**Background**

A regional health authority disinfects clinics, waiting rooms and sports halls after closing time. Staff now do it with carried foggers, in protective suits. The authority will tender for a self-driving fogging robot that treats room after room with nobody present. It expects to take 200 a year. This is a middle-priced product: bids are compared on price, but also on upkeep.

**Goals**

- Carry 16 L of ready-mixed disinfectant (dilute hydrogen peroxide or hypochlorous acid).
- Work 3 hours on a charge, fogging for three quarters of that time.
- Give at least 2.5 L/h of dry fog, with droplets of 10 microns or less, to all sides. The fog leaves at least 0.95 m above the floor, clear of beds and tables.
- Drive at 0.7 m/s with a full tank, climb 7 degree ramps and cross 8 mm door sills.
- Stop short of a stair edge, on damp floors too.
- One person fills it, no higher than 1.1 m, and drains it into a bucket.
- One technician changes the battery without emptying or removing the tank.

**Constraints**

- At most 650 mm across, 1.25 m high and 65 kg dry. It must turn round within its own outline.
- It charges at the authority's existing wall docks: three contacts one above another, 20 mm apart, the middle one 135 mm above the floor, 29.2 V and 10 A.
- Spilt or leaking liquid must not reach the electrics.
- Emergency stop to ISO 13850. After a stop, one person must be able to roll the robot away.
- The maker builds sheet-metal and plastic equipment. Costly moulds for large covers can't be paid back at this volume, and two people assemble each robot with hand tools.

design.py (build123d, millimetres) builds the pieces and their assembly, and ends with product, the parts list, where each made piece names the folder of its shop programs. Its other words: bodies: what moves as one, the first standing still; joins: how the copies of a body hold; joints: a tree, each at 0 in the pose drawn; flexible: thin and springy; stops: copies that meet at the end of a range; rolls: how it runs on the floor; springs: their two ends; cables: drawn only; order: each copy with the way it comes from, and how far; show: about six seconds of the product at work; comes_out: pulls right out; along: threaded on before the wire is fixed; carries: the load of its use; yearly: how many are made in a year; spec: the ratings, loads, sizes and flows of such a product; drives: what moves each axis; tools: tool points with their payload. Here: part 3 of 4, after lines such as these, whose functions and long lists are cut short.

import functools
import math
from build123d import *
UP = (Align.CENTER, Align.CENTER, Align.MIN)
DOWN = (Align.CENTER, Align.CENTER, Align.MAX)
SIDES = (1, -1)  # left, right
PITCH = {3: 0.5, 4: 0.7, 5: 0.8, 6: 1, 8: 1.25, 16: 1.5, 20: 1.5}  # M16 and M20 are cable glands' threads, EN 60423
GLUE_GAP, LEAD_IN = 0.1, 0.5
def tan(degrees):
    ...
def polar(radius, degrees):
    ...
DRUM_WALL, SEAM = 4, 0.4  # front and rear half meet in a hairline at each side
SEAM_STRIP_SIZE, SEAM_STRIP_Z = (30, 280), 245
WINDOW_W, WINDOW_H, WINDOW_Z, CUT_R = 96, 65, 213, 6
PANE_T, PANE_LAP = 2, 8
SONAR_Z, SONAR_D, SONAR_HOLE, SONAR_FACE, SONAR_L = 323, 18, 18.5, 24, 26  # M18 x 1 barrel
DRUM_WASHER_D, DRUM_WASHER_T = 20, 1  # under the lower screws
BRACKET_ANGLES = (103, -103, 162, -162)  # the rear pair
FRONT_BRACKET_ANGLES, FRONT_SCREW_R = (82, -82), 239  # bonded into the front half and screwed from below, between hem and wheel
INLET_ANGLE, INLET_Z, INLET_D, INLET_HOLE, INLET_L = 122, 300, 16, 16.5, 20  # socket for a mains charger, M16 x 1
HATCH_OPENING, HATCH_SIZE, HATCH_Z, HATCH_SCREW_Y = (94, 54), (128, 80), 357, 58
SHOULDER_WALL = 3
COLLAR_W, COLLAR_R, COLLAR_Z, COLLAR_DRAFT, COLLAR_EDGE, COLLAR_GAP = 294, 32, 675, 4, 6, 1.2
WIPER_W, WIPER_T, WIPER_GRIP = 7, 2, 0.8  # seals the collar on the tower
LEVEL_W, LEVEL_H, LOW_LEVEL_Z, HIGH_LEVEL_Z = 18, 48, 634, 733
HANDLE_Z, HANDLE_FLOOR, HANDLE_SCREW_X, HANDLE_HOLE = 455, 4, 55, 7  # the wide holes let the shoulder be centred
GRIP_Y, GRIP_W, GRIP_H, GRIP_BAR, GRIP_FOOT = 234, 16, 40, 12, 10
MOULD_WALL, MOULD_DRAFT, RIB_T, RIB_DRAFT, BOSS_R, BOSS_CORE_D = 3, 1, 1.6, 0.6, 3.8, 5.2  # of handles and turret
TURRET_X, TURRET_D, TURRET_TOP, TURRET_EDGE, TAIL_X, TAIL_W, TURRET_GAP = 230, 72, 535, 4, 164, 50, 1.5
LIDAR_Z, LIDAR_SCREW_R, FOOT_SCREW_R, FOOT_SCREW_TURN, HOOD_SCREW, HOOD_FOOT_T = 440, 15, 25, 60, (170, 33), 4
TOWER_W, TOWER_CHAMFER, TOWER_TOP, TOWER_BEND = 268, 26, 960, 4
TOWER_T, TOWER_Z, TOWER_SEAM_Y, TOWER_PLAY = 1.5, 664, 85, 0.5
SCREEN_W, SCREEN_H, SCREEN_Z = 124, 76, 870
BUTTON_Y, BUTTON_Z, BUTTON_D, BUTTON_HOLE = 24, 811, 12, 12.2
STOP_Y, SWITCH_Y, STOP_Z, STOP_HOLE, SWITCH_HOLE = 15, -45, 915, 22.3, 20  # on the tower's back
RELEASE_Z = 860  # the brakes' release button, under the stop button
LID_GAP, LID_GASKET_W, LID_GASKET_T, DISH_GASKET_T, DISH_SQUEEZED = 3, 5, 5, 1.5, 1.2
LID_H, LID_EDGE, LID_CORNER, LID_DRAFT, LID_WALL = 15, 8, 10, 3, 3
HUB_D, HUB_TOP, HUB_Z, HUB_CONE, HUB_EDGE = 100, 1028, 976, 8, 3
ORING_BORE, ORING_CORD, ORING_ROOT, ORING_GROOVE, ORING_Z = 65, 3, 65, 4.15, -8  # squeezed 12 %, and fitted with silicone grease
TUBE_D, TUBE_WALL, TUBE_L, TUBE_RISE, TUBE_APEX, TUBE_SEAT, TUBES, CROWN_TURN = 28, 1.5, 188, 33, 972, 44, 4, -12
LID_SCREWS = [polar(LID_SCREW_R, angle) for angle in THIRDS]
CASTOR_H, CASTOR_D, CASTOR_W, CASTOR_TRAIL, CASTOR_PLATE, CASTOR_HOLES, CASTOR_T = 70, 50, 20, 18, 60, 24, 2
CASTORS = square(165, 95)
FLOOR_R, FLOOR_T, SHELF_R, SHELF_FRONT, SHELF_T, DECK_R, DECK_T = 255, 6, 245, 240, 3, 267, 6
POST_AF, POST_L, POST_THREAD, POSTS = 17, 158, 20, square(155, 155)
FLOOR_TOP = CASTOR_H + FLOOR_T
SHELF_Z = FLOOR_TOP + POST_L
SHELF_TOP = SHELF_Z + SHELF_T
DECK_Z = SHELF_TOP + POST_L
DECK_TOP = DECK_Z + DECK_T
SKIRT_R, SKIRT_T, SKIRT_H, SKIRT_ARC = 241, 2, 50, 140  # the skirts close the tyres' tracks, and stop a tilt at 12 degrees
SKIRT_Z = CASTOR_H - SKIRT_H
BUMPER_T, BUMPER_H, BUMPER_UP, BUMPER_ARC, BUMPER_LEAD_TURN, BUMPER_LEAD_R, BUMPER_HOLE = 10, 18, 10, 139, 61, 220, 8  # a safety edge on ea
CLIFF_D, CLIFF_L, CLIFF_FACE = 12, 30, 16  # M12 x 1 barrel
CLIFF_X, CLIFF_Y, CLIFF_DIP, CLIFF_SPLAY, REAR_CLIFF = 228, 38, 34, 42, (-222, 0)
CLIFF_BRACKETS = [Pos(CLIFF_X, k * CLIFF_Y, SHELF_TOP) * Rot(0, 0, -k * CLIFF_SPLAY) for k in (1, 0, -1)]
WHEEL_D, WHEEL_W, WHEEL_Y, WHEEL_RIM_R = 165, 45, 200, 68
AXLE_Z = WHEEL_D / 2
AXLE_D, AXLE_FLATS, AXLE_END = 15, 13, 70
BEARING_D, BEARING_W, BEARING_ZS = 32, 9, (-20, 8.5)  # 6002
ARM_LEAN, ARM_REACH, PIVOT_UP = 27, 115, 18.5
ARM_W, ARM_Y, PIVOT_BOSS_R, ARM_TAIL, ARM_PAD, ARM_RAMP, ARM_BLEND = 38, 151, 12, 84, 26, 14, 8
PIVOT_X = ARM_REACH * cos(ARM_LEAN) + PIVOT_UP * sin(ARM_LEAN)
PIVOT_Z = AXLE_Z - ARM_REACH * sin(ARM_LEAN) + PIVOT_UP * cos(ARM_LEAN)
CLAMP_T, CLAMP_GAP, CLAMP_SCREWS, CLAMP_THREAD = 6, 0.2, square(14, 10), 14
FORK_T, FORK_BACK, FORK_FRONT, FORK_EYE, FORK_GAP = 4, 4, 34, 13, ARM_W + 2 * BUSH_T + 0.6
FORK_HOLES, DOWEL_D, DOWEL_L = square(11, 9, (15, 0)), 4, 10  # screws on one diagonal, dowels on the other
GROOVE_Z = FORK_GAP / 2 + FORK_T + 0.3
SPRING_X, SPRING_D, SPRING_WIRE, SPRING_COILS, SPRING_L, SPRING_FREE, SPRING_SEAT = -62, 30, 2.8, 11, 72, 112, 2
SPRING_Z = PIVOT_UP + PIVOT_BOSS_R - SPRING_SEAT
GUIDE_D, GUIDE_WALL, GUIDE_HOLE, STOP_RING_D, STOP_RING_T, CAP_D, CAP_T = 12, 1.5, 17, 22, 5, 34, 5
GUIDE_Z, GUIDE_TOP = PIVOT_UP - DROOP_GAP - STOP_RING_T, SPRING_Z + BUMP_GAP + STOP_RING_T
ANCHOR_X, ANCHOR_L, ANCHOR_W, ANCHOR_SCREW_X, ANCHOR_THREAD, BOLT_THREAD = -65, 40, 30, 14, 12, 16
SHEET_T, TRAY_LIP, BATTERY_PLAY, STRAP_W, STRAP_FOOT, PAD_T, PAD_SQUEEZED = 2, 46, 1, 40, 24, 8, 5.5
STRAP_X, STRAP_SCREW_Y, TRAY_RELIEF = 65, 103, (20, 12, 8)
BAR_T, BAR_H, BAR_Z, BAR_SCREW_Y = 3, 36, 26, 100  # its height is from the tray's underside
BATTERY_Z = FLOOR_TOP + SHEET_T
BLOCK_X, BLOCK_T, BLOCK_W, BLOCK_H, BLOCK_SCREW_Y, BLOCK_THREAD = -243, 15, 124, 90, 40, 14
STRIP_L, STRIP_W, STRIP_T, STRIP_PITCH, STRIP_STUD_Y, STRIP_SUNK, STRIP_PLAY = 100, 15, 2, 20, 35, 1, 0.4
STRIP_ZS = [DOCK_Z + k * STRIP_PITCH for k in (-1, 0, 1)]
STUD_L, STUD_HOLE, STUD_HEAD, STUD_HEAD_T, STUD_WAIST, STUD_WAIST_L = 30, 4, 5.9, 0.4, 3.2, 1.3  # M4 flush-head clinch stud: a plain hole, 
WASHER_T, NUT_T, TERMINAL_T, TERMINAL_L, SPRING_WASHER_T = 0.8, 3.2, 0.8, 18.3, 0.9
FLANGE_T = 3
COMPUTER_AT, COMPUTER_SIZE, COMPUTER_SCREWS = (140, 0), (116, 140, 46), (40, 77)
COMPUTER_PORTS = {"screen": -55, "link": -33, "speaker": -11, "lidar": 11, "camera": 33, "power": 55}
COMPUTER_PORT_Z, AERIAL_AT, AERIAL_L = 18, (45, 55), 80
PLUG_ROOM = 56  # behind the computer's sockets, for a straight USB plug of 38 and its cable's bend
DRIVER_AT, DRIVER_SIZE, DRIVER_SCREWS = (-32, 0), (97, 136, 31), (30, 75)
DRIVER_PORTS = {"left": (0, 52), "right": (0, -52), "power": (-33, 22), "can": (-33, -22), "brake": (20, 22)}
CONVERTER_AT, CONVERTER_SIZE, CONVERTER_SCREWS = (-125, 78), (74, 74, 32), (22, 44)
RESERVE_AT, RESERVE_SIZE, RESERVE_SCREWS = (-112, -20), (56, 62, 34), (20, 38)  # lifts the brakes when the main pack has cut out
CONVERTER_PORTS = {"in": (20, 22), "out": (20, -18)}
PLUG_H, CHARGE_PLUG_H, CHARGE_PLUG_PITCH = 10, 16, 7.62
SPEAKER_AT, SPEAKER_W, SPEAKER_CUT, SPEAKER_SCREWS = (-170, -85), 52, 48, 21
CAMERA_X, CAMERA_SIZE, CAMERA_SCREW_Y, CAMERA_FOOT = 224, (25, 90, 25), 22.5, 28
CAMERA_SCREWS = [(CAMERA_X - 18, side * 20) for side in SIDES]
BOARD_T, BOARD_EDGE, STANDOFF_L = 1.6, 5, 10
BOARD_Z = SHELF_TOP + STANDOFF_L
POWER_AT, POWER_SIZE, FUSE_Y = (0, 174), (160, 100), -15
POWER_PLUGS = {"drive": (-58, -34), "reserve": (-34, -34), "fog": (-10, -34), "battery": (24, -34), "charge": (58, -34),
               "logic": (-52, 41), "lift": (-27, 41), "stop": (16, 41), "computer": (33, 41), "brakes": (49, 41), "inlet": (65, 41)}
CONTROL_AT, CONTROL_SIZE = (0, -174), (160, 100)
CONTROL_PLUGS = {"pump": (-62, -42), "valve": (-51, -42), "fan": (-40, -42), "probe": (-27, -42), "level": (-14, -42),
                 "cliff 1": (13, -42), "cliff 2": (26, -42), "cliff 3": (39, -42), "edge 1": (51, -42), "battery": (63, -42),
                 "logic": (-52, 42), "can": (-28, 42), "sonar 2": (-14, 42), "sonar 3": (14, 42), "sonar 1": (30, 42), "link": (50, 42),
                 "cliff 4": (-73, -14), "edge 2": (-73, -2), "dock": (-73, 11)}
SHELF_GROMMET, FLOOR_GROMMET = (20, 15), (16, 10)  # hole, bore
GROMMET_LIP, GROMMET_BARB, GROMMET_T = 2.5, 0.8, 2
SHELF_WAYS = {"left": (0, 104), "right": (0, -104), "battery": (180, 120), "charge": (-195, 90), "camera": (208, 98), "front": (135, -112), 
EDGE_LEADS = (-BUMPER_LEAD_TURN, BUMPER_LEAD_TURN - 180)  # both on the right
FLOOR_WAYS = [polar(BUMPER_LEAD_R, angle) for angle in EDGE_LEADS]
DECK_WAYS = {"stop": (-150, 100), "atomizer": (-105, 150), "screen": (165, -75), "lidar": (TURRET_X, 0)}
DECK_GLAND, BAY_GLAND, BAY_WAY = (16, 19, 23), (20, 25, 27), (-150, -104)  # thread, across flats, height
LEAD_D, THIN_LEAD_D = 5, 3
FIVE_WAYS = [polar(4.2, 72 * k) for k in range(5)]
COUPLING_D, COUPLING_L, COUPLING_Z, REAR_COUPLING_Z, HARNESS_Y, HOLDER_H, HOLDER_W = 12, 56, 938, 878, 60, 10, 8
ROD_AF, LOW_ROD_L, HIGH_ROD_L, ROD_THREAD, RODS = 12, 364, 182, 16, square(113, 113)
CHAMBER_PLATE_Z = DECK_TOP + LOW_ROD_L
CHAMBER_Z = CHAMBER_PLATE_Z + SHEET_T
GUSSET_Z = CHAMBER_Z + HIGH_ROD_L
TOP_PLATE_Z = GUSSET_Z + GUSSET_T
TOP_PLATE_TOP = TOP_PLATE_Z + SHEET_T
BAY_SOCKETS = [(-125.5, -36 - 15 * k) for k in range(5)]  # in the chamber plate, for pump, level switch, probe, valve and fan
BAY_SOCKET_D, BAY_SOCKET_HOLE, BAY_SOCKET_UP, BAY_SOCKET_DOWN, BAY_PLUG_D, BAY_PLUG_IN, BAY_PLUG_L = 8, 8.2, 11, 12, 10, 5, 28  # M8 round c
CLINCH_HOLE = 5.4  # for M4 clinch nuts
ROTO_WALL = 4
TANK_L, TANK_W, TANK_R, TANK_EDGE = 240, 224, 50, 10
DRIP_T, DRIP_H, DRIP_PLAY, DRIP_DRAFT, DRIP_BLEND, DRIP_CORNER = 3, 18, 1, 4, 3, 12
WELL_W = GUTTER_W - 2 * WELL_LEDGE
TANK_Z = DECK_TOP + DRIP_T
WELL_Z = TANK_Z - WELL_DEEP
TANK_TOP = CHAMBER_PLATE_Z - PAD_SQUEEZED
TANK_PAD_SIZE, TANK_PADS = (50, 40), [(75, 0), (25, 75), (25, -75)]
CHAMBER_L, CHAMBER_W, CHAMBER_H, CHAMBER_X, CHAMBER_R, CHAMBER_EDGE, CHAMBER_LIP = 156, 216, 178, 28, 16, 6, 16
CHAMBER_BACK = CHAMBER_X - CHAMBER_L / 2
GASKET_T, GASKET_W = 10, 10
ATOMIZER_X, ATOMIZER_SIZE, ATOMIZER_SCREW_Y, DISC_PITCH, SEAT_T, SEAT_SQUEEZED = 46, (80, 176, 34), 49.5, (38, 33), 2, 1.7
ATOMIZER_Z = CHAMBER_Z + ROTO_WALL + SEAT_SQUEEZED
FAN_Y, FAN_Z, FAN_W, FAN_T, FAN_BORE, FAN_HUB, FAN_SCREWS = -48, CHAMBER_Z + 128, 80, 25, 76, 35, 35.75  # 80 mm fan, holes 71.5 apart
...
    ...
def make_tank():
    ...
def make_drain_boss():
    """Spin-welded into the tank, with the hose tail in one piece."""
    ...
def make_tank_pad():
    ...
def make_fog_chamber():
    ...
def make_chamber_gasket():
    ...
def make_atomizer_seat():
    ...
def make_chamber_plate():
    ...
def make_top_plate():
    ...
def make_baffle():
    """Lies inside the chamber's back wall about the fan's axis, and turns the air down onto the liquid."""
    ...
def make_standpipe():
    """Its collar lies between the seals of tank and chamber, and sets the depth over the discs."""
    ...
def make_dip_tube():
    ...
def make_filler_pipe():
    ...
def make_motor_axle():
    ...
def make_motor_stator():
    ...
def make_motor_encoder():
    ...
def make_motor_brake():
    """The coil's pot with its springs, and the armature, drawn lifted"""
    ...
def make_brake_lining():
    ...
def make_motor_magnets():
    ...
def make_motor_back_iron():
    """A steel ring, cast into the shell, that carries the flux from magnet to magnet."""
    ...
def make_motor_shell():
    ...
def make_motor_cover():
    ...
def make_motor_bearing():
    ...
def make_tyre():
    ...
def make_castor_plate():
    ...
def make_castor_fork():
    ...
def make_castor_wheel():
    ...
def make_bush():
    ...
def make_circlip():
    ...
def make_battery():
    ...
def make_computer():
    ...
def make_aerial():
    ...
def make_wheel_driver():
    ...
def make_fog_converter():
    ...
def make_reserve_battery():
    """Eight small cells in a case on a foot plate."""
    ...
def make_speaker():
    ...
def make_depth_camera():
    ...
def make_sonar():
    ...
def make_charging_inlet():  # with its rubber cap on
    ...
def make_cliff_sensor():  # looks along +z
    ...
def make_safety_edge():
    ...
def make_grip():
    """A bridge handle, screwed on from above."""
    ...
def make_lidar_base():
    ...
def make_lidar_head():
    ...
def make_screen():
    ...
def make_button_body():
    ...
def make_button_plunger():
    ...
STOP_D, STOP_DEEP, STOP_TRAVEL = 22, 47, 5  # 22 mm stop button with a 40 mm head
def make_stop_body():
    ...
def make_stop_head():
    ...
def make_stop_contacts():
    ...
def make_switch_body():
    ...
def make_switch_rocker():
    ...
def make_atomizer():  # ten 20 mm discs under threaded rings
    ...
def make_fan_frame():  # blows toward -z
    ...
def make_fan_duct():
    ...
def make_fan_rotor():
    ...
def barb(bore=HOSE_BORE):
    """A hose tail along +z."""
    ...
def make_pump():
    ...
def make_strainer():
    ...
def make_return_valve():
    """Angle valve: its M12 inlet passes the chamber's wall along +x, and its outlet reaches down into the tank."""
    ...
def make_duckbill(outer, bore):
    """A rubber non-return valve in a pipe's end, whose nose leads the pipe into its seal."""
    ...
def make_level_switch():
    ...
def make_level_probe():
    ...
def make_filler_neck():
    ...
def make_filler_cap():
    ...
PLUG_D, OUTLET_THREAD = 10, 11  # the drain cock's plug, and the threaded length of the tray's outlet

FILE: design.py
def make_tray_outlet():  # M20 x 1.5 through the well's floor, hose tail down
    with BuildPart() as outlet:
        Cone(OUTLET_D / 2 + 4, OUTLET_D / 2 + 2, 1.5, align=UP)
        Cylinder(OUTLET_D / 2, OUTLET_THREAD, align=DOWN)
        with Locations(Pos(0, 0, -OUTLET_THREAD) * Rot(180, 0, 0)):
            add(barb(WASTE_BORE))
        Hole(OUTLET_BORE / 2)
    return outlet.part


def make_drain_valve():
    with BuildPart() as valve:
        with BuildSketch():
            RegularPolygon(8.5, 6, major_radius=False, rotation=30)
        extrude(amount=COCK_L)
        with Locations(Pos(0, 0, COCK_L), Rot(180, 0, 0)):
            add(barb())
        Hole(WAY_D / 2)
        with Locations(Location((6, 0, COCK_L / 2), (0, -90, 0))):
            Cylinder(PLUG_D / 2 + 0.05, COCK_L, align=UP, mode=Mode.SUBTRACT)
    return valve.part


def make_drain_handle():
    """The plug and its T handle, shut."""
    with BuildPart() as handle:
        with Locations(Location((5.9, 0, COCK_L / 2), (0, -90, 0))):
            Cylinder(PLUG_D / 2, 22, align=UP)
        with Locations(Location((0, 0, COCK_L / 2), (90, 0, 0))):
            Hole(WAY_D / 2)
        with Locations((-18, 0, COCK_L / 2)):
            Box(10, 30, 6)
    return handle.part


DRAIN_HOSE_TOP, WASTE_HOSE_TOP, FEED_HOSE_Z = TANK_Z - BOSS_L, WELL_Z - OUTLET_THREAD, CHAMBER_Z + PUMP_HEAD_H
FEED_REACH = CHAMBER_BACK + PIPE_IN - PUMP_AT[0]
# On the well's left wall, at the hose's last corner: x runs down toward the cock, z away from the wall
STOWAGE = Pos(COIL_XS[1], WELL_W / 2 - (TANK_Z - COIL_TOP) * tan(DRIP_DRAFT), COIL_TOP) * Rot(90 - DRIP_DRAFT, 0, 0) * Rot(0, 0, -COCK_DIP)
HOSE_HOLDER = STOWAGE * Pos(HOLDER_ALONG, 0, 0)
COCK = STOWAGE * Pos(COCK_ALONG, 0, HOLDER_H) * Rot(0, 90, 0)


def bent_hose(*corners):
    """Starts upright at its first corner."""
    with BuildPart() as hose:
        with BuildLine():
            FilletPolyline(*corners, radius=HOSE_BEND)
        with BuildSketch(Plane(corners[0])):
            Circle(HOSE_D / 2)
            Circle(HOSE_BORE / 2, mode=Mode.SUBTRACT)
        sweep()
    return hose.part


def make_drain_hose():
    """400 long, coiled in the well; it pulls out through the hatch with the cock on its end."""
    z, (first, back), top = WELL_Z + HOSE_D / 2 + 1, COIL_XS, (STOWAGE * Pos(0, 0, HOLDER_H)).position
    return bent_hose((*SUMP_AT, DRAIN_HOSE_TOP), (*SUMP_AT, z), (first, -COIL_Y, z), (back, -COIL_Y, z), (back, COIL_Y, z), top, COCK.position)


def make_waste_hose():
    return sleeve(WASTE_D, WASTE_BORE, WASTE_HOSE_TOP - DRAIN_END_Z)


def make_feed_hose():
    return bent_hose((0, 0, 0), (0, 0, FEED_Z - FEED_HOSE_Z), (FEED_REACH, 0, FEED_Z - FEED_HOSE_Z))


def make_holder():
    """A self-adhesive clip for a hose or coupling that lies along x."""
    with BuildPart() as holder:
        with BuildSketch(Plane.YZ):
            Rectangle(20, 1.5, align=(Align.CENTER, Align.MIN))
            Rectangle(1.5, HOLDER_H, align=(Align.CENTER, Align.MIN))
            with Locations((0, HOLDER_H)):
                Circle(COUPLING_D / 2 + 1.1)
                Circle(COUPLING_D / 2 - 0.1, mode=Mode.SUBTRACT)
                Rectangle(COUPLING_D - 1.2, COUPLING_D, align=(Align.CENTER, Align.MIN), mode=Mode.SUBTRACT)
        extrude(amount=HOLDER_W / 2, both=True)
    return holder.part


def make_coupling_half():
    """Plug or socket from its mating face on; the keyed insert isn't drawn"""
    r, end = COUPLING_D / 2, COUPLING_L / 2
    return turned((0, 0), (r + 0.8, 0), (r + 0.8, 6), (r, 6), (r, end - 8), (LEAD_D / 2 + 1, end), (0, end))


def make_bay_socket():
    """Its collar bears under the plate at z = 0; the keyed insert isn't drawn"""
    r, collar = BAY_SOCKET_D / 2, BAY_PLUG_D / 2
    return turned((0, -BAY_SOCKET_DOWN), (r - 1, -BAY_SOCKET_DOWN), (r, -2), (collar, -2), (collar, 0), (r, 0), (r, BAY_SOCKET_UP), (0, BAY_SOCKET_UP))


def make_bay_plug():
    """Moulded onto its unit's lead, and pushed on until it clicks."""
    r, bore = BAY_PLUG_D / 2, BAY_SOCKET_D / 2 + 0.05
    return turned((bore, -BAY_PLUG_IN), (r, -BAY_PLUG_IN), (r, BAY_PLUG_L - 12), (THIN_LEAD_D / 2 + 1, BAY_PLUG_L), (0, BAY_PLUG_L), (0, 0), (bore, 0))


def make_gland(size, cables):
    """Body, seal and dome nut as one, drawn tight on its cables"""
    thread, across, height = size
    with BuildPart() as gland:
        Cylinder(across / 2 - 0.5, height, align=UP)
        fillet(gland.edges().group_by(Axis.Z)[-1], 4)
        with BuildSketch():
            RegularPolygon(across / 2, 6, major_radius=False)
        extrude(amount=0.6 * height)
        Cylinder(thread / 2, DECK_T + 1, align=DOWN)
        drill_through(cables)
    return gland.part


def tower_ring(inner, width, radius, thickness):
    """A sealing strip, stuck on under z = 0 round the tower's outline."""
    with BuildPart() as strip:
        with BuildSketch():
            add(tower_plan(inner - width, radius + width))
            add(tower_plan(inner, radius), mode=Mode.SUBTRACT)
        extrude(amount=-thickness)
    return strip.part


def make_collar_seal():
    return tower_ring(WIPER_GRIP, WIPER_W, TOWER_BEND + TOWER_T - WIPER_GRIP, WIPER_T)


def make_lid_gasket():
    return tower_ring(LID_GASKET_W, LID_GASKET_W, LID_CORNER - LID_GASKET_W, LID_GASKET_T)


def make_hose_clip(hose=HOSE_D):
    with BuildPart() as clip:
        Cylinder(hose / 2 + 0.3, CLIP_W, align=UP)
        with Locations((hose / 2 + 1, 0, 0)):
            Box(4, 4, CLIP_W, align=UP)
        Hole(hose / 2 - 0.3)
    return clip.part


def make_grommet(size, panel, grip=0):
    """Pushed into a panel from z = 0 down; it closes on a pipe by the share grip of its wall."""
    hole, bore = size[0] / 2, (size[1] - grip * (size[0] - size[1])) / 2
    lip, low = hole + GROMMET_LIP, -panel - GROMMET_T
    return turned((bore, low), (hole - 0.5, low), (hole + GROMMET_BARB, -panel), (hole, -panel), (hole, 0), (lip, 0), (lip, GROMMET_T),
                  (bore + PIPE_CHAMFER, GROMMET_T), (bore, GROMMET_T - PIPE_CHAMFER))


def make_o_ring():
    with BuildPart() as ring:
        Torus((ORING_BORE + ORING_CORD) / 2, ORING_CORD / 2)
    return ring.part


# ---------------------------------------------------------------- fasteners

KEY = {3: 2, 4: 2.5, 5: 3, 6: 4, 8: 5}
BUTTON_HEAD = {3: (5.7, 1.65), 4: (7.6, 2.2), 5: (9.5, 2.75), 6: (10.5, 3.3)}  # ISO 7380
CAP_HEAD = {4: (7, 3), 5: (8.5, 4), 6: (10, 5), 8: (13, 6)}  # ISO 4762: diameter, key


def make_button_screw(d, length):
    across, high = BUTTON_HEAD[d]
    with BuildPart() as screw:
        with BuildSketch(Plane.XZ):
            with BuildLine():
                Polyline((0.25 * across, high), (0, high), (0, -length), (0.4 * d, -length), (d / 2, 0.1 * d - length), (d / 2, 0), (across / 2, 0), (across / 2, 0.15 * high))
                RadiusArc((across / 2, 0.15 * high), (0.25 * across, high), -0.6 * across)
            make_face()
        revolve(axis=Axis.Z)
        with BuildSketch(Plane.XY.offset(high)):
            RegularPolygon(KEY[d] / 2, 6, major_radius=False)
        extrude(amount=-0.6 * high, mode=Mode.SUBTRACT)
    return screw.part


def make_cap_screw(d, length):
    across, key = CAP_HEAD[d]
    with BuildPart() as screw:
        add(turned((0, -length), (0.4 * d, -length), (d / 2, 0.1 * d - length), (d / 2, 0), (across / 2, 0), (across / 2, 0.9 * d), (0.45 * across, d), (0, d)))
        with BuildSketch(Plane.XY.offset(d)):
            RegularPolygon(key / 2, 6, major_radius=False)
        extrude(amount=-0.55 * d, mode=Mode.SUBTRACT)
    return screw.part


def make_set_screw(d, length):
    with BuildPart() as screw:
        Cylinder(d / 2, length, align=DOWN)
        with BuildSketch():
            RegularPolygon(d / 4, 6, major_radius=False)
        extrude(amount=-0.6 * d, mode=Mode.SUBTRACT)
    return screw.part


def make_tapping_screw():
    return turned((0, -13), (0.35, -13), (1.75, -10.2), (1.75, 0), (3.3, 0), (3.3, 1.7), (2.25, 2.9), (0, 2.9))


def make_nut(d, across, height):
    with BuildPart() as nut:
        with BuildSketch():
            RegularPolygon(across / 2, 6, major_radius=False)
        extrude(amount=height)
        Hole(d / 2)
    return nut.part


SEALING_WASHER_T = 1


def make_washer(thickness=WASHER_T, outer=9):
    return sleeve(outer, 4.3, thickness)


def make_spring_washer():
    """Pressed flat."""
    with BuildPart() as washer:
        add(sleeve(7.6, 4.6, SPRING_WASHER_T))
        Box(7.6, 0.3, SPRING_WASHER_T, align=(Align.MIN, Align.CENTER, Align.MIN), mode=Mode.SUBTRACT)
    return washer.part


def make_ring_terminal():
    """Its lead leaves along +y."""
    with BuildPart() as terminal:
        add(sleeve(8.5, 4.3, TERMINAL_T))
        with Locations((0, 3, 0)):
            Box(3.4, 6, TERMINAL_T, align=(Align.CENTER, Align.MIN, Align.MIN))
        with Locations(Location((0, TERMINAL_L, 2), (90, 0, 0))):
            Cylinder(4.9 / 2, 10.5, align=UP)
    return terminal.part


def make_dowel():
    with BuildPart() as dowel:
        Cylinder(DOWEL_D / 2, DOWEL_L, align=UP)
        chamfer(dowel.edges().filter_by(GeomType.CIRCLE), 0.4)
    return dowel.part


def make_thumb_screw():  # DIN 464 M3 x 6
    with BuildPart() as screw:
        add(turned((0, -6), (1.2, -6), (1.5, -5.7), (1.5, 0), (3, 0), (3, 5), (6, 5), (6, 7.5), (0, 7.5)))
        with Locations((0, 0, 5)):
            with PolarLocations(6, 24):
                Box(0.6, 0.6, 2.5, rotation=(0, 0, 45), align=UP, mode=Mode.SUBTRACT)
    return screw.part


def make_clinch_nut():
    return turned((2, -0.9), (CLINCH_HOLE / 2, -0.9), (CLINCH_HOLE / 2, 0), (3.95, 0), (3.95, 2), (2, 2))


def make_standoff():
    with BuildPart() as standoff:
        add(make_nut(3, 5.5, STANDOFF_L))
        with Locations((0, 0, STANDOFF_L - 6)):
            Cylinder(3 / 2, STANDOFF_L, align=DOWN)
    return standoff.part


def make_stud():
    """The ribs under its head, which bite into the sheet against turning, aren't drawn"""
    shank = STUD_HEAD_T + STUD_WAIST_L
    return turned((0, 0), (STUD_HEAD / 2, 0), (STUD_HEAD / 2, STUD_HEAD_T), (STUD_WAIST / 2, STUD_HEAD_T), (STUD_WAIST / 2, shank), (2, shank), (2, STUD_L - 0.5), (1.55, STUD_L), (0, STUD_L))


def make_insert():
    with BuildPart() as insert:
        Cylinder(INSERT_D / 2, 4, align=DOWN)
        Hole(3 / 2)
    return insert.part


# ---------------------------------------------------------------- places

FLIP = Rot(180, 0, 0)
FORWARD, BACKWARD = Rot(0, 90, 0), Rot(0, -90, 0)  # z along +x, along -x


def outward(side):
    """z along the axle, away from the centre line."""
    return Rot(-90 * side, 0, 0)


def at(points, z, turn=Location()):
    return [Pos(x, y, z) * turn for x, y in points]


def on_springs(z):
    return [arm * Pos(SPRING_X, 0, z) for arm in ARMS]

def on_studs(studs, up):
    """Places on the charging studs, so far from the block's back."""
    return [Pos(BLOCK_X + BLOCK_T / 2 + up, y, z) * FORWARD for y, z in studs]


ARMS = [Pos(0, side * ARM_Y, AXLE_Z) * Rot(0, ARM_LEAN, 0) for side in SIDES]
WHEELS = [arm * Pos(0, side * (WHEEL_Y - ARM_Y), 0) * outward(side) for arm, side in zip(ARMS, SIDES)]
PIVOTS = [Pos(PIVOT_X, side * ARM_Y, PIVOT_Z) for side in SIDES]
CROWN = Pos(0, 0, HUB_Z) * Rot(0, 0, CROWN_TURN)
LIDAR = Pos(TURRET_X, 0, LIDAR_Z)
FAN_DUCT = Pos(CHAMBER_BACK, FAN_Y, FAN_Z) * BACKWARD
FAN = FAN_DUCT * Pos(0, 0, FAN_DUCT_L)
STOP = Pos(-TOWER_W / 2, STOP_Y, STOP_Z) * BACKWARD
SWITCH = Pos(-TOWER_W / 2, SWITCH_Y, STOP_Z) * BACKWARD
BUTTONS = [*[Pos(TOWER_W / 2, side * BUTTON_Y, BUTTON_Z) * FORWARD for side in SIDES], Pos(-TOWER_W / 2, STOP_Y, RELEASE_Z) * BACKWARD]
CLIFFS = [*[bracket * CLIFF_SEAT for bracket in CLIFF_BRACKETS], Pos(*REAR_CLIFF, CASTOR_H) * FLIP]
BAR, BAR_NUTS = Pos(TRAY_END, 0, FLOOR_TOP + BAR_Z), [Pos(TRAY_END - SHEET_T, y, FLOOR_TOP + z) * BACKWARD for y, z in BAR_SCREWS]
BAY_PLUG_Z = CHAMBER_PLATE_Z + BAY_SOCKET_UP
CHAMBER_PORTS = [Pos(CHAMBER_BACK, y, z) * FORWARD for y, z in CHAMBER_BACK_HOLES[PORT_HOLE]]
LOW_PANE_X, LOW_PANE_SLANT = flare_reach(LOW_LEVEL_Z, COLLAR_W / 2, SHOULDER_WALL + GLUE_GAP)
DIP_Z = CHAMBER_Z + PUMP_SOCKET - DIP_L
CLIP_IN = (BARB_L - CLIP_W) / 2
SEAL_GRIP, LEAD_GRIP = 0.2, 0.04
SKIRTS = [Pos(0, 0, SKIRT_Z) * Rot(0, 0, angle) for angle in (0, 180)]
WIRED_STUDS, TERMINAL_UP = STUDS[::2], WASHER_T + NUT_T
ATOMIZER_TOP = ATOMIZER_Z + ATOMIZER_SIZE[2]
# The harness's three couplings are clipped inside the tower, in reach when lid and top plate are off; z points down the harness
TOWER_IN = TOWER_W / 2 - TOWER_T
COUPLINGS = [Plane(origin, inward, way).location for origin, inward, way in (
    ((TOWER_IN - HOLDER_H, 0, COUPLING_Z), (-1, 0, 0), (0, -1, 0)), ((-10, TOWER_IN - HOLDER_H, COUPLING_Z), (0, -1, 0), (-1, 0, 0)),
    ((HOLDER_H - TOWER_IN, HARNESS_Y, REAR_COUPLING_Z), (1, 0, 0), (0, 0, -1)))]
HOLDERS = [*[coupling * Pos(-HOLDER_H, 0, COUPLING_L / 4 - 1) * FORWARD for coupling in COUPLINGS], HOSE_HOLDER]

if __name__ == "__main__":
    m3x6, m4x10, m4x16, m5x10, m5x16, m6x8, m6x10, m6x16 = (make_button_screw(*size) for size in ((3, 6), (4, 10), (4, 16), (5, 10), (5, 16), (6, 8), (6, 10), (6, 16)))

    def copies(piece, places):
        return [place * piece for place in places]

    assembly = Compound(children=[
        Pos(0, 0, CASTOR_H) * make_floor_plate(),  # Floor plate-1
        *copies(make_skirt(), SKIRTS),  # Skirt
        *copies(make_safety_edge(), [skirt * Pos(0, 0, BUMPER_UP) for skirt in SKIRTS]),  # Safety edge
        *copies(make_grommet(FLOOR_GROMMET, FLOOR_T), at(FLOOR_WAYS, FLOOR_TOP)),  # Floor grommet
        *copies(make_cliff_bracket(), CLIFF_BRACKETS),  # Cliff bracket
        *copies(make_button_screw(3, 5), at(CLIFF_SCREWS, SHELF_TOP + SHEET_T)),  # Cliff bracket screw
        *copies(make_cliff_sensor(), CLIFFS),  # Cliff sensor
        *copies(make_nut(CLIFF_D, 17, 4), [place * FLIP * Pos(0, 0, wall) for place, wall in zip(CLIFFS, 3 * [SHEET_T] + [FLOOR_T])]),  # Cliff sensor nut
        *copies(make_castor_plate(), at(CASTORS, CASTOR_H)),  # Castor plate
        *copies(make_castor_fork(), at(CASTORS, CASTOR_H)),  # Castor fork
        *copies(make_castor_wheel(), at(CASTORS, CASTOR_H)),  # Castor wheel
        *copies(m6x8, at(CASTOR_SCREWS, CASTOR_H - CASTOR_T, FLIP)),  # Castor screw
        *copies(make_fork(), at([(PIVOT_X, side * ARM_Y) for side in SIDES], CASTOR_H, FLIP)),  # Fork
        *copies(m6x10, at(FORK_SCREWS, CASTOR_H - FORK_T, FLIP)),  # Fork screw
        *copies(make_dowel(), at(FORK_DOWELS, FLOOR_TOP - DOWEL_L)),  # Fork dowel
        *copies(make_arm(), ARMS),  # Arm
        *copies(make_bush(), [pivot * outward(side) * Pos(0, 0, ARM_W / 2) for pivot in PIVOTS for side in SIDES]),  # Bush
        *copies(make_pivot_pin(), [pivot * outward(1) for pivot in PIVOTS]),  # Pivot pin
        *copies(make_circlip(), [pivot * outward(side) * Pos(0, 0, GROOVE_Z) for pivot in PIVOTS for side in SIDES]),  # Circlip
        *copies(make_axle_clamp(), [arm * Pos(0, 0, -AXLE_FLATS / 2 - CLAMP_T) for arm in ARMS]),  # Axle clamp
        *copies(make_cap_screw(6, 16), [arm * place for arm in ARMS for place in at(CLAMP_SCREWS, -AXLE_FLATS / 2 - CLAMP_T, FLIP)]),  # Clamp screw
        *copies(make_motor_axle(), WHEELS),  # Motor axle
        *copies(make_motor_stator(), WHEELS),  # Motor stator
        *copies(make_motor_encoder(), WHEELS),  # Motor encoder
        *copies(make_motor_brake(), WHEELS),  # Motor brake
        *copies(make_brake_lining(), WHEELS),  # Brake lining
        *copies(make_motor_bearing(), [wheel * Pos(0, 0, z) for wheel in WHEELS for z in BEARING_ZS]),  # Motor bearing
        *copies(make_motor_magnets(), WHEELS),  # Motor magnets
        *copies(make_motor_back_iron(), WHEELS),  # Motor back iron
        *copies(make_motor_shell(), WHEELS),  # Motor shell
        *copies(make_motor_cover(), WHEELS),  # Motor cover
        *copies(make_tyre(), WHEELS),  # Tyre
        *copies(make_spring_anchor(), at([(ANCHOR_X, side * ARM_Y) for side in SIDES], FLOOR_TOP)),  # Spring anchor
        *copies(m5x16, at(ANCHOR_SCREWS, CASTOR_H, FLIP)),  # Anchor screw
        *copies(make_spring_guide(), on_springs(GUIDE_Z)),  # Spring guide
        *copies(make_stop_ring(), on_springs(GUIDE_Z) + on_springs(GUIDE_TOP - STOP_RING_T)),  # Stop ring
        *copies(make_spring(), on_springs(SPRING_Z)),  # Spring
        *copies(make_spring_cap(), on_springs(GUIDE_TOP)),  # Spring cap
        *copies(make_cap_screw(8, 130), on_springs(SPRING_Z + SPRING_L + CAP_T)),  # Spring bolt
        Pos(0, 0, FLOOR_TOP) * make_battery_tray(),  # Battery tray-1
        Pos(0, 0, BATTERY_Z) * make_battery(),  # Battery-1
        *copies(make_battery_pad(), [BAR * BACKWARD, Pos(-TRAY_END, 0, FLOOR_TOP + BAR_Z) * FORWARD]),  # Battery pad
        BAR * FORWARD * make_battery_bar(),  # Battery bar-1
        *copies(m4x10, [nut * FLIP * Pos(0, 0, SHEET_T + BAR_T) for nut in BAR_NUTS]),  # Bar screw
        *copies(make_battery_strap(), [Pos(side * STRAP_X, 0, BATTERY_Z) for side in SIDES]),  # Battery strap
        *copies(m5x10, at(STRAP_SCREWS, BATTERY_Z + SHEET_T)),  # Strap screw
        Pos(BLOCK_X, 0, FLOOR_TOP) * make_charging_block(),  # Charging block-1
        *copies(make_charging_strip(), [Pos(STRIP_X, 0, z) * BACKWARD for z in STRIP_ZS]),  # Charging strip
        *copies(make_stud(), [Pos(STRIP_X - STRIP_T, y, z) * FORWARD for y, z in STUDS]),  # Strip stud
        *copies(make_washer(), on_studs(STUDS, 0)),  # Strip washer
        *copies(make_nut(4, 7, NUT_T), on_studs(STUDS, WASHER_T) + on_studs(WIRED_STUDS, TERMINAL_UP + TERMINAL_T + SPRING_WASHER_T)),  # Strip nut
        *copies(make_ring_terminal(), on_studs(WIRED_STUDS, TERMINAL_UP)),  # Ring terminal
        *copies(make_spring_washer(), on_studs(WIRED_STUDS, TERMINAL_UP + TERMINAL_T)),  # Terminal washer
        *copies(m5x16, at(BLOCK_SCREWS, CASTOR_H, FLIP)),  # Block screw
        *copies(make_drum_bracket(), [Rot(0, 0, angle) * BRACKET_PLACE for angle in BRACKET_ANGLES]),  # Drum bracket
        *copies(make_front_bracket(), [Rot(0, 0, angle) * Pos(FRONT_SCREW_R, 0, FLOOR_TOP) for angle in FRONT_BRACKET_ANGLES]),  # Front bracket
        *copies(m4x10, at(BRACKET_SCREWS, CASTOR_H, FLIP)),  # Bracket screw
        *copies(make_post(), at(POSTS, FLOOR_TOP) + at(POSTS, SHELF_TOP)),  # Post
        *copies(make_cap_screw(8, 20), at(POSTS, CASTOR_H, FLIP) + at(POSTS, DECK_TOP)),  # Post screw
        *copies(make_set_screw(8, 30), at(POSTS, SHELF_TOP + 13.5)),  # Post stud
        Pos(0, 0, SHELF_Z) * make_shelf(),  # Shelf-1
        *copies(make_grommet(SHELF_GROMMET, SHELF_T), at(SHELF_WAYS.values(), SHELF_TOP)),  # Shelf grommet
        Pos(*COMPUTER_AT, SHELF_TOP) * make_computer(),  # Computer-1
        Pos(*COMPUTER_AT, SHELF_TOP) * Pos(*AERIAL_AT, COMPUTER_SIZE[2]) * make_aerial(),  # Aerial-1
        Pos(*DRIVER_AT, SHELF_TOP) * make_wheel_driver(),  # Wheel driver-1
        Pos(*CONVERTER_AT, SHELF_TOP) * make_fog_converter(),  # Fog converter-1
        Pos(*RESERVE_AT, SHELF_TOP) * make_reserve_battery(),  # Reserve battery-1
        *copies(m3x6, at(UNIT_SCREWS, SHELF_TOP + FLANGE_T)),  # Unit screw
        *copies(make_standoff(), at(BOARD_SCREWS, SHELF_TOP)),  # Standoff
        Pos(*POWER_AT, BOARD_Z) * make_power_board(),  # Power board-1
        Pos(*CONTROL_AT, BOARD_Z) * make_control_board(),  # Control board-1
        *copies(m3x6, at(BOARD_SCREWS, BOARD_Z + BOARD_T)),  # Board screw
        Pos(*SPEAKER_AT, SHELF_TOP) * make_speaker(),  # Speaker-1
        *copies(m3x6, at(SPEAKER_HOLES, SHELF_TOP + SHEET_T)),  # Speaker screw
        Pos(CAMERA_X, 0, SHELF_Z) * make_camera_bracket(),  # Camera bracket-1
        *copies(m3x6, at(CAMERA_SCREWS, SHELF_Z - SHEET_T, FLIP)),  # Camera bracket screw
        Pos(CAMERA_X, 0, WINDOW_Z) * make_depth_camera(),  # Depth camera-1
        *copies(m3x6, [Pos(CAMERA_X - SHEET_T, side * CAMERA_SCREW_Y, WINDOW_Z) * BACKWARD for side in SIDES]),  # Camera screw
        Location() * make_drum_front(),  # Drum front-1
        Location() * make_drum_rear(),  # Drum rear-1
        *copies(make_seam_strip(), [on_drum(side * 90, SEAM_STRIP_Z, DRUM_WALL + GLUE_GAP) for side in SIDES]),  # Seam strip
        on_drum(0, WINDOW_Z, DRUM_WALL + GLUE_GAP / 2) * make_camera_pane(),  # Camera pane-1
        *copies(make_washer(DRUM_WASHER_T, DRUM_WASHER_D), DRUM_SCREW_PLACES[::2]),  # Drum washer
        *copies(m4x10, [place * Pos(0, 0, up) for place, up in zip(DRUM_SCREW_PLACES, 4 * [DRUM_WASHER_T, 0])]),  # Drum screw
        *copies(make_sonar(), SONAR_PLACES),  # Sonar
        *copies(make_nut(SONAR_D, 22, 4), [place * Pos(0, 0, -DRUM_WALL - 0.3) * FLIP for place in SONAR_PLACES]),  # Sonar nut
        DOCK_EYE * make_sonar(),  # Dock eye-1
        DOCK_EYE * Pos(0, 0, -DRUM_WALL - 0.3) * FLIP * make_nut(SONAR_D, 22, 4),  # Dock eye nut-1
        INLET * make_charging_inlet(),  # Charging inlet-1
        INLET * Pos(0, 0, -DRUM_WALL - 0.25) * FLIP * make_nut(INLET_D, 19, 3),  # Charging inlet nut-1
        *copies(make_insert(), HATCH_SCREW_PLACES),  # Hatch insert
        on_drum(180, HATCH_Z, -PANE_T) * make_hatch(),  # Hatch-1
        *copies(make_thumb_screw(), [place * Pos(0, 0, PANE_T + 0.05) for place in HATCH_SCREW_PLACES]),  # Hatch screw
        Pos(0, 0, DECK_Z) * make_deck(),  # Deck-1
        *copies(make_gland(DECK_GLAND, {LEAD_D: [(0, 0)]}), at(DECK_WAYS.values(), DECK_TOP)),  # Deck gland
        Pos(*BAY_WAY, DECK_TOP) * make_gland(BAY_GLAND, {THIN_LEAD_D: FIVE_WAYS}),  # Bay gland-1
        Pos(TURRET_X, 0, DECK_TOP) * make_turret_foot(),  # Turret foot-1
        LIDAR * make_lidar_base(),  # Lidar base-1
        LIDAR * make_lidar_head(),  # Lidar head-1
        *copies(make_button_screw(3, 8), [LIDAR * place for place in at(LIDAR_SCREWS, -MOULD_WALL, FLIP)]),  # Lidar screw
        Location() * make_turret_hood(),  # Turret hood-1
        *copies(make_tapping_screw(), at(FOOT_SCREWS, DECK_Z, FLIP)),  # Turret screw
        *copies(m4x10, at(HOOD_SCREWS, DECK_TOP + HOOD_FOOT_T)),  # Hood screw
        *copies(make_low_rod(), at(RODS, DECK_TOP)),  # Low rod
        *copies(make_high_rod(), at(RODS, CHAMBER_Z)),  # High rod
        *copies(m6x16, at(RODS, DECK_Z, FLIP) + at(RODS, TOP_PLATE_TOP)),  # Rod screw
        *copies(make_set_screw(6, 25), at(RODS, CHAMBER_Z + 11.5)),  # Rod stud
        Pos(0, 0, DECK_TOP) * make_drip_tray(),  # Drip tray-1
        Pos(*DRAIN_AT, WELL_Z) * make_tray_outlet(),  # Tray outlet-1
        Pos(*DRAIN_AT, WELL_Z - DRIP_T) * FLIP * make_nut(OUTLET_D, 26, 6),  # Tray outlet nut-1
        Pos(*DRAIN_AT, DRAIN_END_Z) * make_waste_hose(),  # Waste hose-1
        Pos(*DRAIN_AT, WASTE_HOSE_TOP - CLIP_IN - CLIP_W) * make_hose_clip(WASTE_D),  # Waste clip-1
        Location() * make_hatch_duct(),  # Hatch duct-1
        Location() * make_duct_seal(),  # Duct seal-1
        Pos(0, 0, TANK_Z) * make_tank(),  # Tank-1
        Pos(*SUMP_AT, TANK_Z) * FLIP * make_drain_boss(),  # Drain boss-1
        Location() * make_drain_hose(),  # Drain hose-1
        COCK * make_drain_valve(),  # Drain valve-1
        COCK * make_drain_handle(),  # Drain handle-1
        *copies(make_grommet(HOSE_SEAL, ROTO_WALL, SEAL_GRIP), [*at(TANK_PORTS[HOSE_SEAL[0]], TANK_TOP), Pos(CHAMBER_BACK, FEED_Y, FEED_Z) * BACKWARD]),  # Hose seal
        *copies(make_grommet(STANDPIPE_SEAL, ROTO_WALL, SEAL_GRIP), [Pos(*STANDPIPE_AT, z) for z in (TANK_TOP, CHAMBER_Z + ROTO_WALL)]),  # Standpipe seal
        Pos(*FILLER_AT, TANK_TOP) * make_grommet(FILLER_SEAL, ROTO_WALL, SEAL_GRIP),  # Filler seal-1
        Pos(LEAD_X, CHAMBER_W / 2, LEAD_Z) * outward(1) * make_grommet(LEAD_SEAL, ROTO_WALL, LEAD_GRIP),  # Lead seal-1
        *copies(make_tank_pad(), at(TANK_PADS, (TANK_TOP + CHAMBER_PLATE_Z - PAD_T) / 2)),  # Tank pad
        Pos(0, 0, CHAMBER_PLATE_Z) * make_chamber_plate(),  # Chamber plate-1
        *copies(make_bay_socket(), at(BAY_SOCKETS, CHAMBER_PLATE_Z)),  # Bay socket
        *copies(make_nut(BAY_SOCKET_D, 10, 3), at(BAY_SOCKETS, CHAMBER_Z)),  # Bay socket nut
        *copies(make_bay_plug(), at(BAY_SOCKETS, BAY_PLUG_Z)),  # Bay plug
        Pos(0, 0, CHAMBER_Z) * make_fog_chamber(),  # Fog chamber-1
        Pos(ATOMIZER_X, 0, CHAMBER_Z + ROTO_WALL) * make_atomizer_seat(),  # Atomizer seat-1
        Pos(ATOMIZER_X, 0, ATOMIZER_Z) * make_atomizer(),  # Atomizer-1
        *copies(make_washer(SEALING_WASHER_T), at(ATOMIZER_SCREWS, ATOMIZER_TOP)),  # Atomizer washer
        *copies(make_cap_screw(4, 45), at(ATOMIZER_SCREWS, ATOMIZER_TOP + SEALING_WASHER_T)),  # Atomizer screw
        Pos(*STANDPIPE_AT, STANDPIPE_Z) * make_standpipe(),  # Standpipe-1
        Pos(*STANDPIPE_AT, STANDPIPE_Z) * make_duckbill(STANDPIPE_D, STANDPIPE_D - 2 * PIPE_WALL),  # Standpipe duckbill-1
        Pos(*VALVE_AT, VALVE_Z) * make_return_valve(),  # Return valve-1
        Pos(*VALVE_AT, STANDPIPE_Z) * make_duckbill(HOSE_D, WAY_D),  # Valve duckbill-1
        CHAMBER_PORTS[1] * make_level_switch(),  # Level switch-1
        *copies(make_nut(12, 17, 5), [port * Pos(0, 0, ROTO_WALL) for port in CHAMBER_PORTS]),  # Port nut
        Pos(CHAMBER_BACK + ROTO_WALL, FAN_Y, FAN_Z) * make_baffle(),  # Baffle-1
        FAN_DUCT * make_fan_duct(),  # Fan duct-1
        FAN * make_fan_frame(),  # Fan frame-1
        FAN * make_fan_rotor(),  # Fan rotor-1
        *copies(make_cap_screw(4, 55), [FAN * place for place in at(FAN_HOLES, FAN_T)]),  # Fan screw
        Pos(*PUMP_AT, CHAMBER_Z) * make_pump(),  # Pump-1
        *copies(make_button_screw(4, 8), at(PUMP_SCREWS, CHAMBER_Z + FLANGE_T)),  # Pump screw
        *copies(make_clinch_nut(), [*at(PUMP_SCREWS, CHAMBER_PLATE_Z, FLIP), *at(LID_SCREWS, TOP_PLATE_Z, FLIP),
                                    *[FAN_DUCT * place for place in at(FAN_HOLES, -ROTO_WALL - SHEET_T, FLIP)], *at(ATOMIZER_SCREWS, CHAMBER_PLATE_Z, FLIP), *BAR_NUTS]),  # Clinch nut
        Pos(*PUMP_AT, DIP_Z) * make_dip_tube(),  # Dip tube-1
        Pos(*PUMP_AT, DIP_Z) * make_strainer(),  # Strainer-1
        Pos(PUMP_AT[0], FEED_Y, FEED_HOSE_Z) * make_feed_hose(),  # Feed hose-1
        *copies(make_hose_clip(), [COCK * Pos(0, 0, -CLIP_IN - CLIP_W) * Rot(0, 0, 180),
                                   Pos(*SUMP_AT, DRAIN_HOSE_TOP - CLIP_IN - CLIP_W), Pos(PUMP_AT[0], FEED_Y, FEED_HOSE_Z + CLIP_IN)]),  # Hose clip
        Pos(*PROBE_AT, CHAMBER_Z) * make_level_probe(),  # Level probe-1
        Pos(0, 0, TOP_PLATE_Z - GASKET_T) * make_chamber_gasket(),  # Chamber gasket-1
        Pos(0, 0, TOP_PLATE_Z) * make_top_plate(),  # Top plate-1
        Pos(0, 0, TOP_PLATE_TOP) * make_outlet_socket(),  # Outlet socket-1
        Pos(0, 0, TOP_PLATE_TOP + SOCKET_FLANGE_T) * make_dish_gasket(),  # Dish gasket-1
        Location() * make_shoulder(),  # Shoulder-1
        Pos(0, 0, COLLAR_Z - SHOULDER_WALL) * make_collar_seal(),  # Collar seal-1
        *copies(make_handle(), [Rot(0, 0, angle) for angle in (0, 180)]),  # Handle
        *copies(make_grip(), at([(0, side * GRIP_Y) for side in SIDES], DECK_TOP + HANDLE_FLOOR)),  # Grip
        *copies(make_cap_screw(5, 20), at(HANDLE_SCREWS, DECK_TOP + HANDLE_FLOOR + GRIP_FOOT)),  # Handle screw
        Pos(LOW_PANE_X, 0, LOW_LEVEL_Z) * Rot(0, 90 - math.degrees(math.acos(1 / LOW_PANE_SLANT)), 0) * make_level_pane(),  # Level pane-1
        Pos(TOWER_W / 2 - TOWER_T, 0, HIGH_LEVEL_Z) * FORWARD * make_level_pane(),  # Level pane-2
        Location() * make_tower_shell(),  # Tower shell-1
        Location() * make_tower_back(),  # Tower back-1
        *copies(make_tower_gusset(), [Pos(0, 0, GUSSET_Z) * Rot(0, 0, 90 * k) for k in range(4)]),  # Tower gusset
        Pos(TOWER_W / 2, 0, SCREEN_Z) * FORWARD * make_screen(),  # Screen-1
        *copies(make_button_body(), BUTTONS),  # Button body
        *copies(make_button_plunger(), BUTTONS),  # Button plunger
        *copies(make_nut(BUTTON_D, 14, 3), [button * Pos(0, 0, -TOWER_T) * FLIP for button in BUTTONS]),  # Button nut
        STOP * make_stop_body(),  # Stop button body-1

        STOP * make_stop_head(),  # Stop button head-1
        STOP * Pos(0, 0, -TOWER_T) * FLIP * make_nut(STOP_D, 26, 6),  # Stop button nut-1
        STOP * make_stop_contacts(),  # Stop button contacts-1
        SWITCH * make_switch_body(),  # Switch body-1
        SWITCH * make_switch_rocker(),  # Switch rocker-1
        *copies(make_holder(), HOLDERS),  # Holder
        *copies(make_coupling_half(), COUPLINGS),  # Harness socket
        *copies(make_coupling_half(), [coupling * FLIP for coupling in COUPLINGS]),  # Harness plug
        Pos(0, 0, TOWER_TOP) * make_lid(),  # Lid-1
        Pos(0, 0, TOWER_TOP) * make_lid_gasket(),  # Lid gasket-1
        *copies(m4x16, at(LID_SCREWS, DISH_Z)),  # Lid screw
        Pos(*FILLER_AT, STANDPIPE_Z) * make_filler_pipe(),  # Filler pipe-1
        Pos(*FILLER_AT, LID_TOP) * make_filler_neck(),  # Filler neck-1
        Pos(*FILLER_AT, LID_TOP) * make_filler_cap(),  # Filler cap-1
        CROWN * make_hub(),  # Hub-1
        CROWN * Pos(0, 0, ORING_Z) * make_o_ring(),  # Crown O-ring-1
        *copies(make_fog_tube(), [CROWN * place for place in TUBE_PLACES]),  # Fog tube
    ])


# ---------------------------------------------------------------- product

ABOVE, BELOW, AHEAD, BEHIND, LEFT, RIGHT = [0, 0, 1], [0, 0, -1], [1, 0, 0], [-1, 0, 0], [0, 1, 0], [0, -1, 0]
HANDS = {"left": 1, "right": -1}
WHITE, GREY, BLACK = "#ecebee plastic", "#b4b4b2 plastic", "black plastic"


def named(piece, count, first=1):
    return [f"{piece}-{n}" for n in range(first, first + count)]


def each(number, *pieces):
    return [f"{piece}-{number}" for piece in pieces]


def made(piece, material, finish, **more):
    return {piece: {"folder": piece.lower().replace(" ", "_"), "material": material, "finish": finish, **more}}


def unit(name, parts):
    """A bought unit: {piece: (material, finish, grams, threads...)}."""
    return {piece: {"bought": name, "material": material, "finish": finish, "grams": grams, **({"threads": threads} if threads else {})}
            for piece, (material, finish, grams, *threads) in parts.items()}


def rubber(piece, name, grams):
    return {piece: {"bought": name, "material": "rubber EPDM", "finish": "black rubber", "grams": grams, "flexible": True}}


def standard(name, *pieces):
    return {piece: {"bought": name} for piece in pieces}


def stainless(name, *pieces, finish="stainless steel"):
    return {piece: {"bought": f"{name} A4", "material": STAINLESS, "finish": finish} for piece in pieces}


def thread(male, d, start, end, pitch=None):
    return {"male": male, "d": d, "pitch": pitch or PITCH[d], "from": list(start), "to": list(end)}


def along_z(male, d, start, end, pitch=None, at=(0, 0)):
    return thread(male, d, (*at, start), (*at, end), pitch)


def put(copies, way=ABOVE, travel=60, **more):
    return {"put": [copies] if isinstance(copies, str) else copies, "from": list(way), "travel": travel, **more}


def pushed_in(copies):
    """Hoses are bent into place, and their ear clips are threaded on with them and pinched afterwards."""
    return {"put": [copies] if isinstance(copies, str) else copies, "in_place": "threaded"}


def normal(place, sense=1):
    return [round(sense * v, 5) for v in Plane(place).z_dir]


def point(place, *offset):
    return [round(v, 2) for v in (place * Pos(*offset)).position]


def hinge(name, on, moves, at, axis, **more):
    return {"name": name, "type": "hinge", "on": on, "moves": moves, "at": list(at), "axis": list(axis), **more}


def cable(d, *corners, finish="black rubber", starts_on=None):
    """A cable through corner points, which are rounded to 3.5 diameters; its first bend may ride on another body."""
    corners = [Vector(corner) for corner in corners]
    ways = [(b - a).normalized() for a, b in zip(corners, corners[1:])]
    points = [(corners[0], ways[0])]
    for corner, before, after in zip(corners[1:], ways, ways[1:]):
        reach = 3.5 * d * tan(before.get_angle(after) / 2)
        points += [(corner - before * reach, before), (corner + after * reach, after)]
    points.append((corners[-1], ways[-1]))
    points = [p for p, last in zip(points, [None, *points]) if last is None or (p[0] - last[0]).length > 0.5]
    return {"d": d, "finish": finish, "through": [[starts_on if starts_on and k < 3 else "frame", [round(v, 1) for v in place], [round(v, 3) for v in way]]
                                                  for k, (place, way) in enumerate(points)]}


def socket(centre, offset, z):
    return centre[0] + offset[0], centre[1] + offset[1], z


def power(name):
    return socket(POWER_AT, POWER_PLUGS[name], BOARD_Z + PLUG_H)


def control(name):
    return socket(CONTROL_AT, CONTROL_PLUGS[name], BOARD_Z + PLUG_H)


def driver(name):
    return socket(DRIVER_AT, DRIVER_PORTS[name], SHELF_TOP + DRIVER_SIZE[2] + PLUG_H)


def converter(name):
    return socket(CONVERTER_AT, CONVERTER_PORTS[name], SHELF_TOP + CONVERTER_SIZE[2] + PLUG_H)


def down_to(end, z):
    """Corners of a run at height z that drops onto a socket."""
    return (*end[:2], z), end


def into_computer(name, z):
    x, y, port_z = socket(COMPUTER_AT, (-COMPUTER_SIZE[0] / 2 - 4, COMPUTER_PORTS[name]), SHELF_TOP + COMPUTER_PORT_Z)
    return (x - PLUG_ROOM, y, z), (x - PLUG_ROOM, y, port_z), (x, y, port_z)


def down_the_tower(gap, gland, z):
    """Corners of a run down beside the tank, at gap, and through a gland in the deck to height z."""
    return (*gap, DECK_TOP + 80), (*gland, DECK_TOP + 36), (*gland, z)


def coupling_end(k, sense, beyond=0):
    """A coupling's end on the harness's side (sense 1) or the unit's (-1), or a point so far beyond it."""
    return point(COUPLINGS[k], 0, 0, sense * (COUPLING_L / 2 + beyond))


def motor_cable(hand, side):
    x, y = SHELF_WAYS[hand]
    return cable(7, (0, side * (WHEEL_Y - AXLE_END), AXLE_Z), (0, y, AXLE_Z), (0, y, 122), (32, y, 165), (x, y, 208), (x, y, 306), *down_to(driver(hand), 306), starts_on=f"{hand} arm")


def charge_wire(k, finish, pole):
    """From a strip's terminal to its pole of the three-way plug."""
    start, (x, y) = point(on_studs(WIRED_STUDS, TERMINAL_UP)[k], 0, TERMINAL_L, 2), SHELF_WAYS["charge"]
    y, z, end = y + 4.6 * (k - 1), 357 + 6 * pole, socket(POWER_AT, POWER_PLUGS["charge"], BOARD_Z + CHARGE_PLUG_H)
    return cable(4, start, (start[0], y - 22, start[2]), (x, y, start[2]), (x, y, z), *down_to((end[0] + pole * CHARGE_PLUG_PITCH, *end[1:]), z), finish=finish)


def sonar_cable(k, z, *via):
    place = SONAR_PLACES[k - 1]
    return cable(THIN_LEAD_D, point(place, 0, 0, -SONAR_L), point(place, 0, 0, -SONAR_L - 16), *via, *down_to(control(f"sonar {k}"), z))


def bay_cables(k, name, z, *start):
    """A unit's own lead to its plug, and the harness from that socket to the control board."""
    place, gland = BAY_SOCKETS[k], socket(BAY_WAY, FIVE_WAYS[(2, 1, 3, 0, 4)[k]], 0)[:2]
    return (cable(THIN_LEAD_D, *start, *down_to((*place, BAY_PLUG_Z + BAY_PLUG_L), start[-1][2])),
            cable(THIN_LEAD_D, (*place, CHAMBER_PLATE_Z - BAY_SOCKET_DOWN), *down_the_tower(place, gland, z), *down_to(control(name), z)))


def through_shelf(way, k, low, high):
    """Corners of a rise through a grommet that five thin leads share."""
    return socket(SHELF_WAYS[way], FIVE_WAYS[k], low), socket(SHELF_WAYS[way], FIVE_WAYS[k], high)


def base_cable(name, way, k, z, *start):
    """From a unit under the shelf to the control board."""
    return cable(THIN_LEAD_D, *start, *through_shelf(way, k, start[-1][2], z), *down_to(control(name), z))


def cliff_cable(k, z, *via):
    """From a sensor on the shelf, over the computer, to the control board."""
    corner = point(CLIFFS[k - 1], 0, 0, -CLIFF_L - 12)
    return cable(THIN_LEAD_D, point(CLIFFS[k - 1], 0, 0, -CLIFF_L), corner, (*corner[:2], z), *[(*xy, z) for xy in via], *down_to(control(f"cliff {k}"), z))


def from_edge(k, z):
    return (*polar(SKIRT_R, EDGE_LEADS[k - 1]), SKIRT_Z + BUMPER_UP), (*FLOOR_WAYS[k - 1], SKIRT_Z + BUMPER_UP), (*FLOOR_WAYS[k - 1], z)


def brake_lead(hand, pole, z, *via):
    """A brake's two cores leave the motor's cable at its plug, and go on to the power board."""
    start = socket(driver(hand), (6, 0), driver(hand)[2])
    return cable(THIN_LEAD_D, start, (*start[:2], z), *[(*xy, z) for xy in via], *down_to(socket(power("brakes"), (pole, 0), power("brakes")[2]), z))


def fit_sensor(sensor, nut, place):
    return put(sensor, normal(place), 40), put(nut, normal(place, -1), 25)


def fit_sonar(k):
    return fit_sensor(f"Sonar-{k}", f"Sonar nut-{k}", SONAR_PLACES[k - 1])


def fit_cliff(k):
    return fit_sensor(f"Cliff sensor-{k}", f"Cliff sensor nut-{k}", CLIFFS[k - 1])


def drive_group(k, hand):
    motor = [*each(k, "Motor axle", "Motor stator", "Motor encoder", "Motor brake", "Brake lining", "Motor magnets", "Motor back iron", "Motor shell", "Motor cover", "Tyre"),
             *named("Motor bearing", 2, 2 * k - 1)]
    return {"group": f"{hand} drive", "steps": [
        {"put": [f"Arm-{k}"]}, put(f"Bush-{2 * k - 1}", LEFT, 20), put(f"Bush-{2 * k}", RIGHT, 20), put(motor, UNDER_ARM, 120),
        put(f"Axle clamp-{k}", UNDER_ARM), put(named("Clamp screw", 4, 4 * k - 3), UNDER_ARM)]}


CABLE_GAP = (TANK_L / 2 + TOWER_IN) / 2
OVER_ARM, UNDER_ARM, BEHIND_ARM = normal(ARMS[0]), normal(ARMS[0], -1), normal(ARMS[0] * BACKWARD)
CASTOR_NAMES, BUTTON_NAMES = ["front left", "front right", "rear left", "rear right"], [*HANDS, "release"]
STEEL, SHEET_STEEL, STAINLESS, ALUMINIUM = "mild steel S235", "steel DC01", "stainless steel 316", "aluminium 6061-T6"

product = {
    "name": "Fogging disinfection robot",
    "yearly": 200,
    "pieces": {
        **made("Drum front", "ABS", GREY), **made("Drum rear", "ABS", GREY), **made("Seam strip", "ABS", GREY), **made("Hatch", "ABS", GREY),
        **made("Shoulder", "ABS", WHITE), **made("Handle", "ABS", WHITE),
        **made("Camera pane", "acrylic", BLACK), **made("Level pane", "acrylic", BLACK),
        **made("Turret foot", "ABS", WHITE), **made("Turret hood", "ABS", WHITE),
        **made("Tower shell", SHEET_STEEL, "#ecebee paint"), **made("Tower back", SHEET_STEEL, "#ecebee paint"),
        **made("Tower gusset", SHEET_STEEL, "#ecebee paint"), **made("Lid", "ABS", WHITE),
        **made("Outlet socket", "PVC", WHITE), **made("Hub", "PVC", WHITE), **made("Fog tube", "PVC", WHITE),
        **made("Floor plate", STEEL, "black paint", threads=[along_z(False, d, 0, FLOOR_T, at=xy) for d, points in FLOOR_TAPS.items() for xy in points]),
        **made("Skirt", STEEL, "black paint"), **made("Shelf", STEEL, "zinc steel"), **made("Deck", "aluminium 5052-H32", "aluminium"),
        **made("Post", "free-cutting steel 11SMnPb30", "zinc steel"), **made("Drum bracket", STEEL, "zinc steel"), **made("Front bracket", STEEL, "zinc steel"),
        **made("Arm", ALUMINIUM, "aluminium"), **made("Axle clamp", "structural steel S355", "zinc steel"), **made("Fork", STEEL, "zinc steel"),
        **made("Pivot pin", "stainless steel 303", "stainless steel"), **made("Spring", "spring steel", "spring steel"),
        **made("Spring guide", "stainless steel 304", "stainless steel"), **made("Spring cap", ALUMINIUM, "aluminium"), **made("Stop ring", "rubber NR", "black rubber"),
        **made("Battery tray", STEEL, "zinc steel"), **made("Battery strap", STEEL, "zinc steel"), **made("Battery pad", "foam", "dark grey foam"),
        **made("Battery bar", STEEL, "zinc steel"), **made("Cliff bracket", STEEL, "zinc steel"), **made("Hatch duct", "ABS", "black paint"),
        **made("Charging block", "acetal (POM)", BLACK), **made("Charging strip", "copper", "nickel", set=True), **made("Camera bracket", STEEL, "zinc steel"),
        **made("Power board", "FR4", "green"), **made("Control board", "FR4", "green"),
        **made("Low rod", ALUMINIUM, "aluminium"), **made("High rod", ALUMINIUM, "aluminium"), **made("Drip tray", "ABS", BLACK),
        **made("Tank", "HDPE", "#e4e4d8 plastic"), **made("Drain boss", "HDPE", "#e4e4d8 plastic"), **made("Tank pad", "foam", "dark grey foam"),
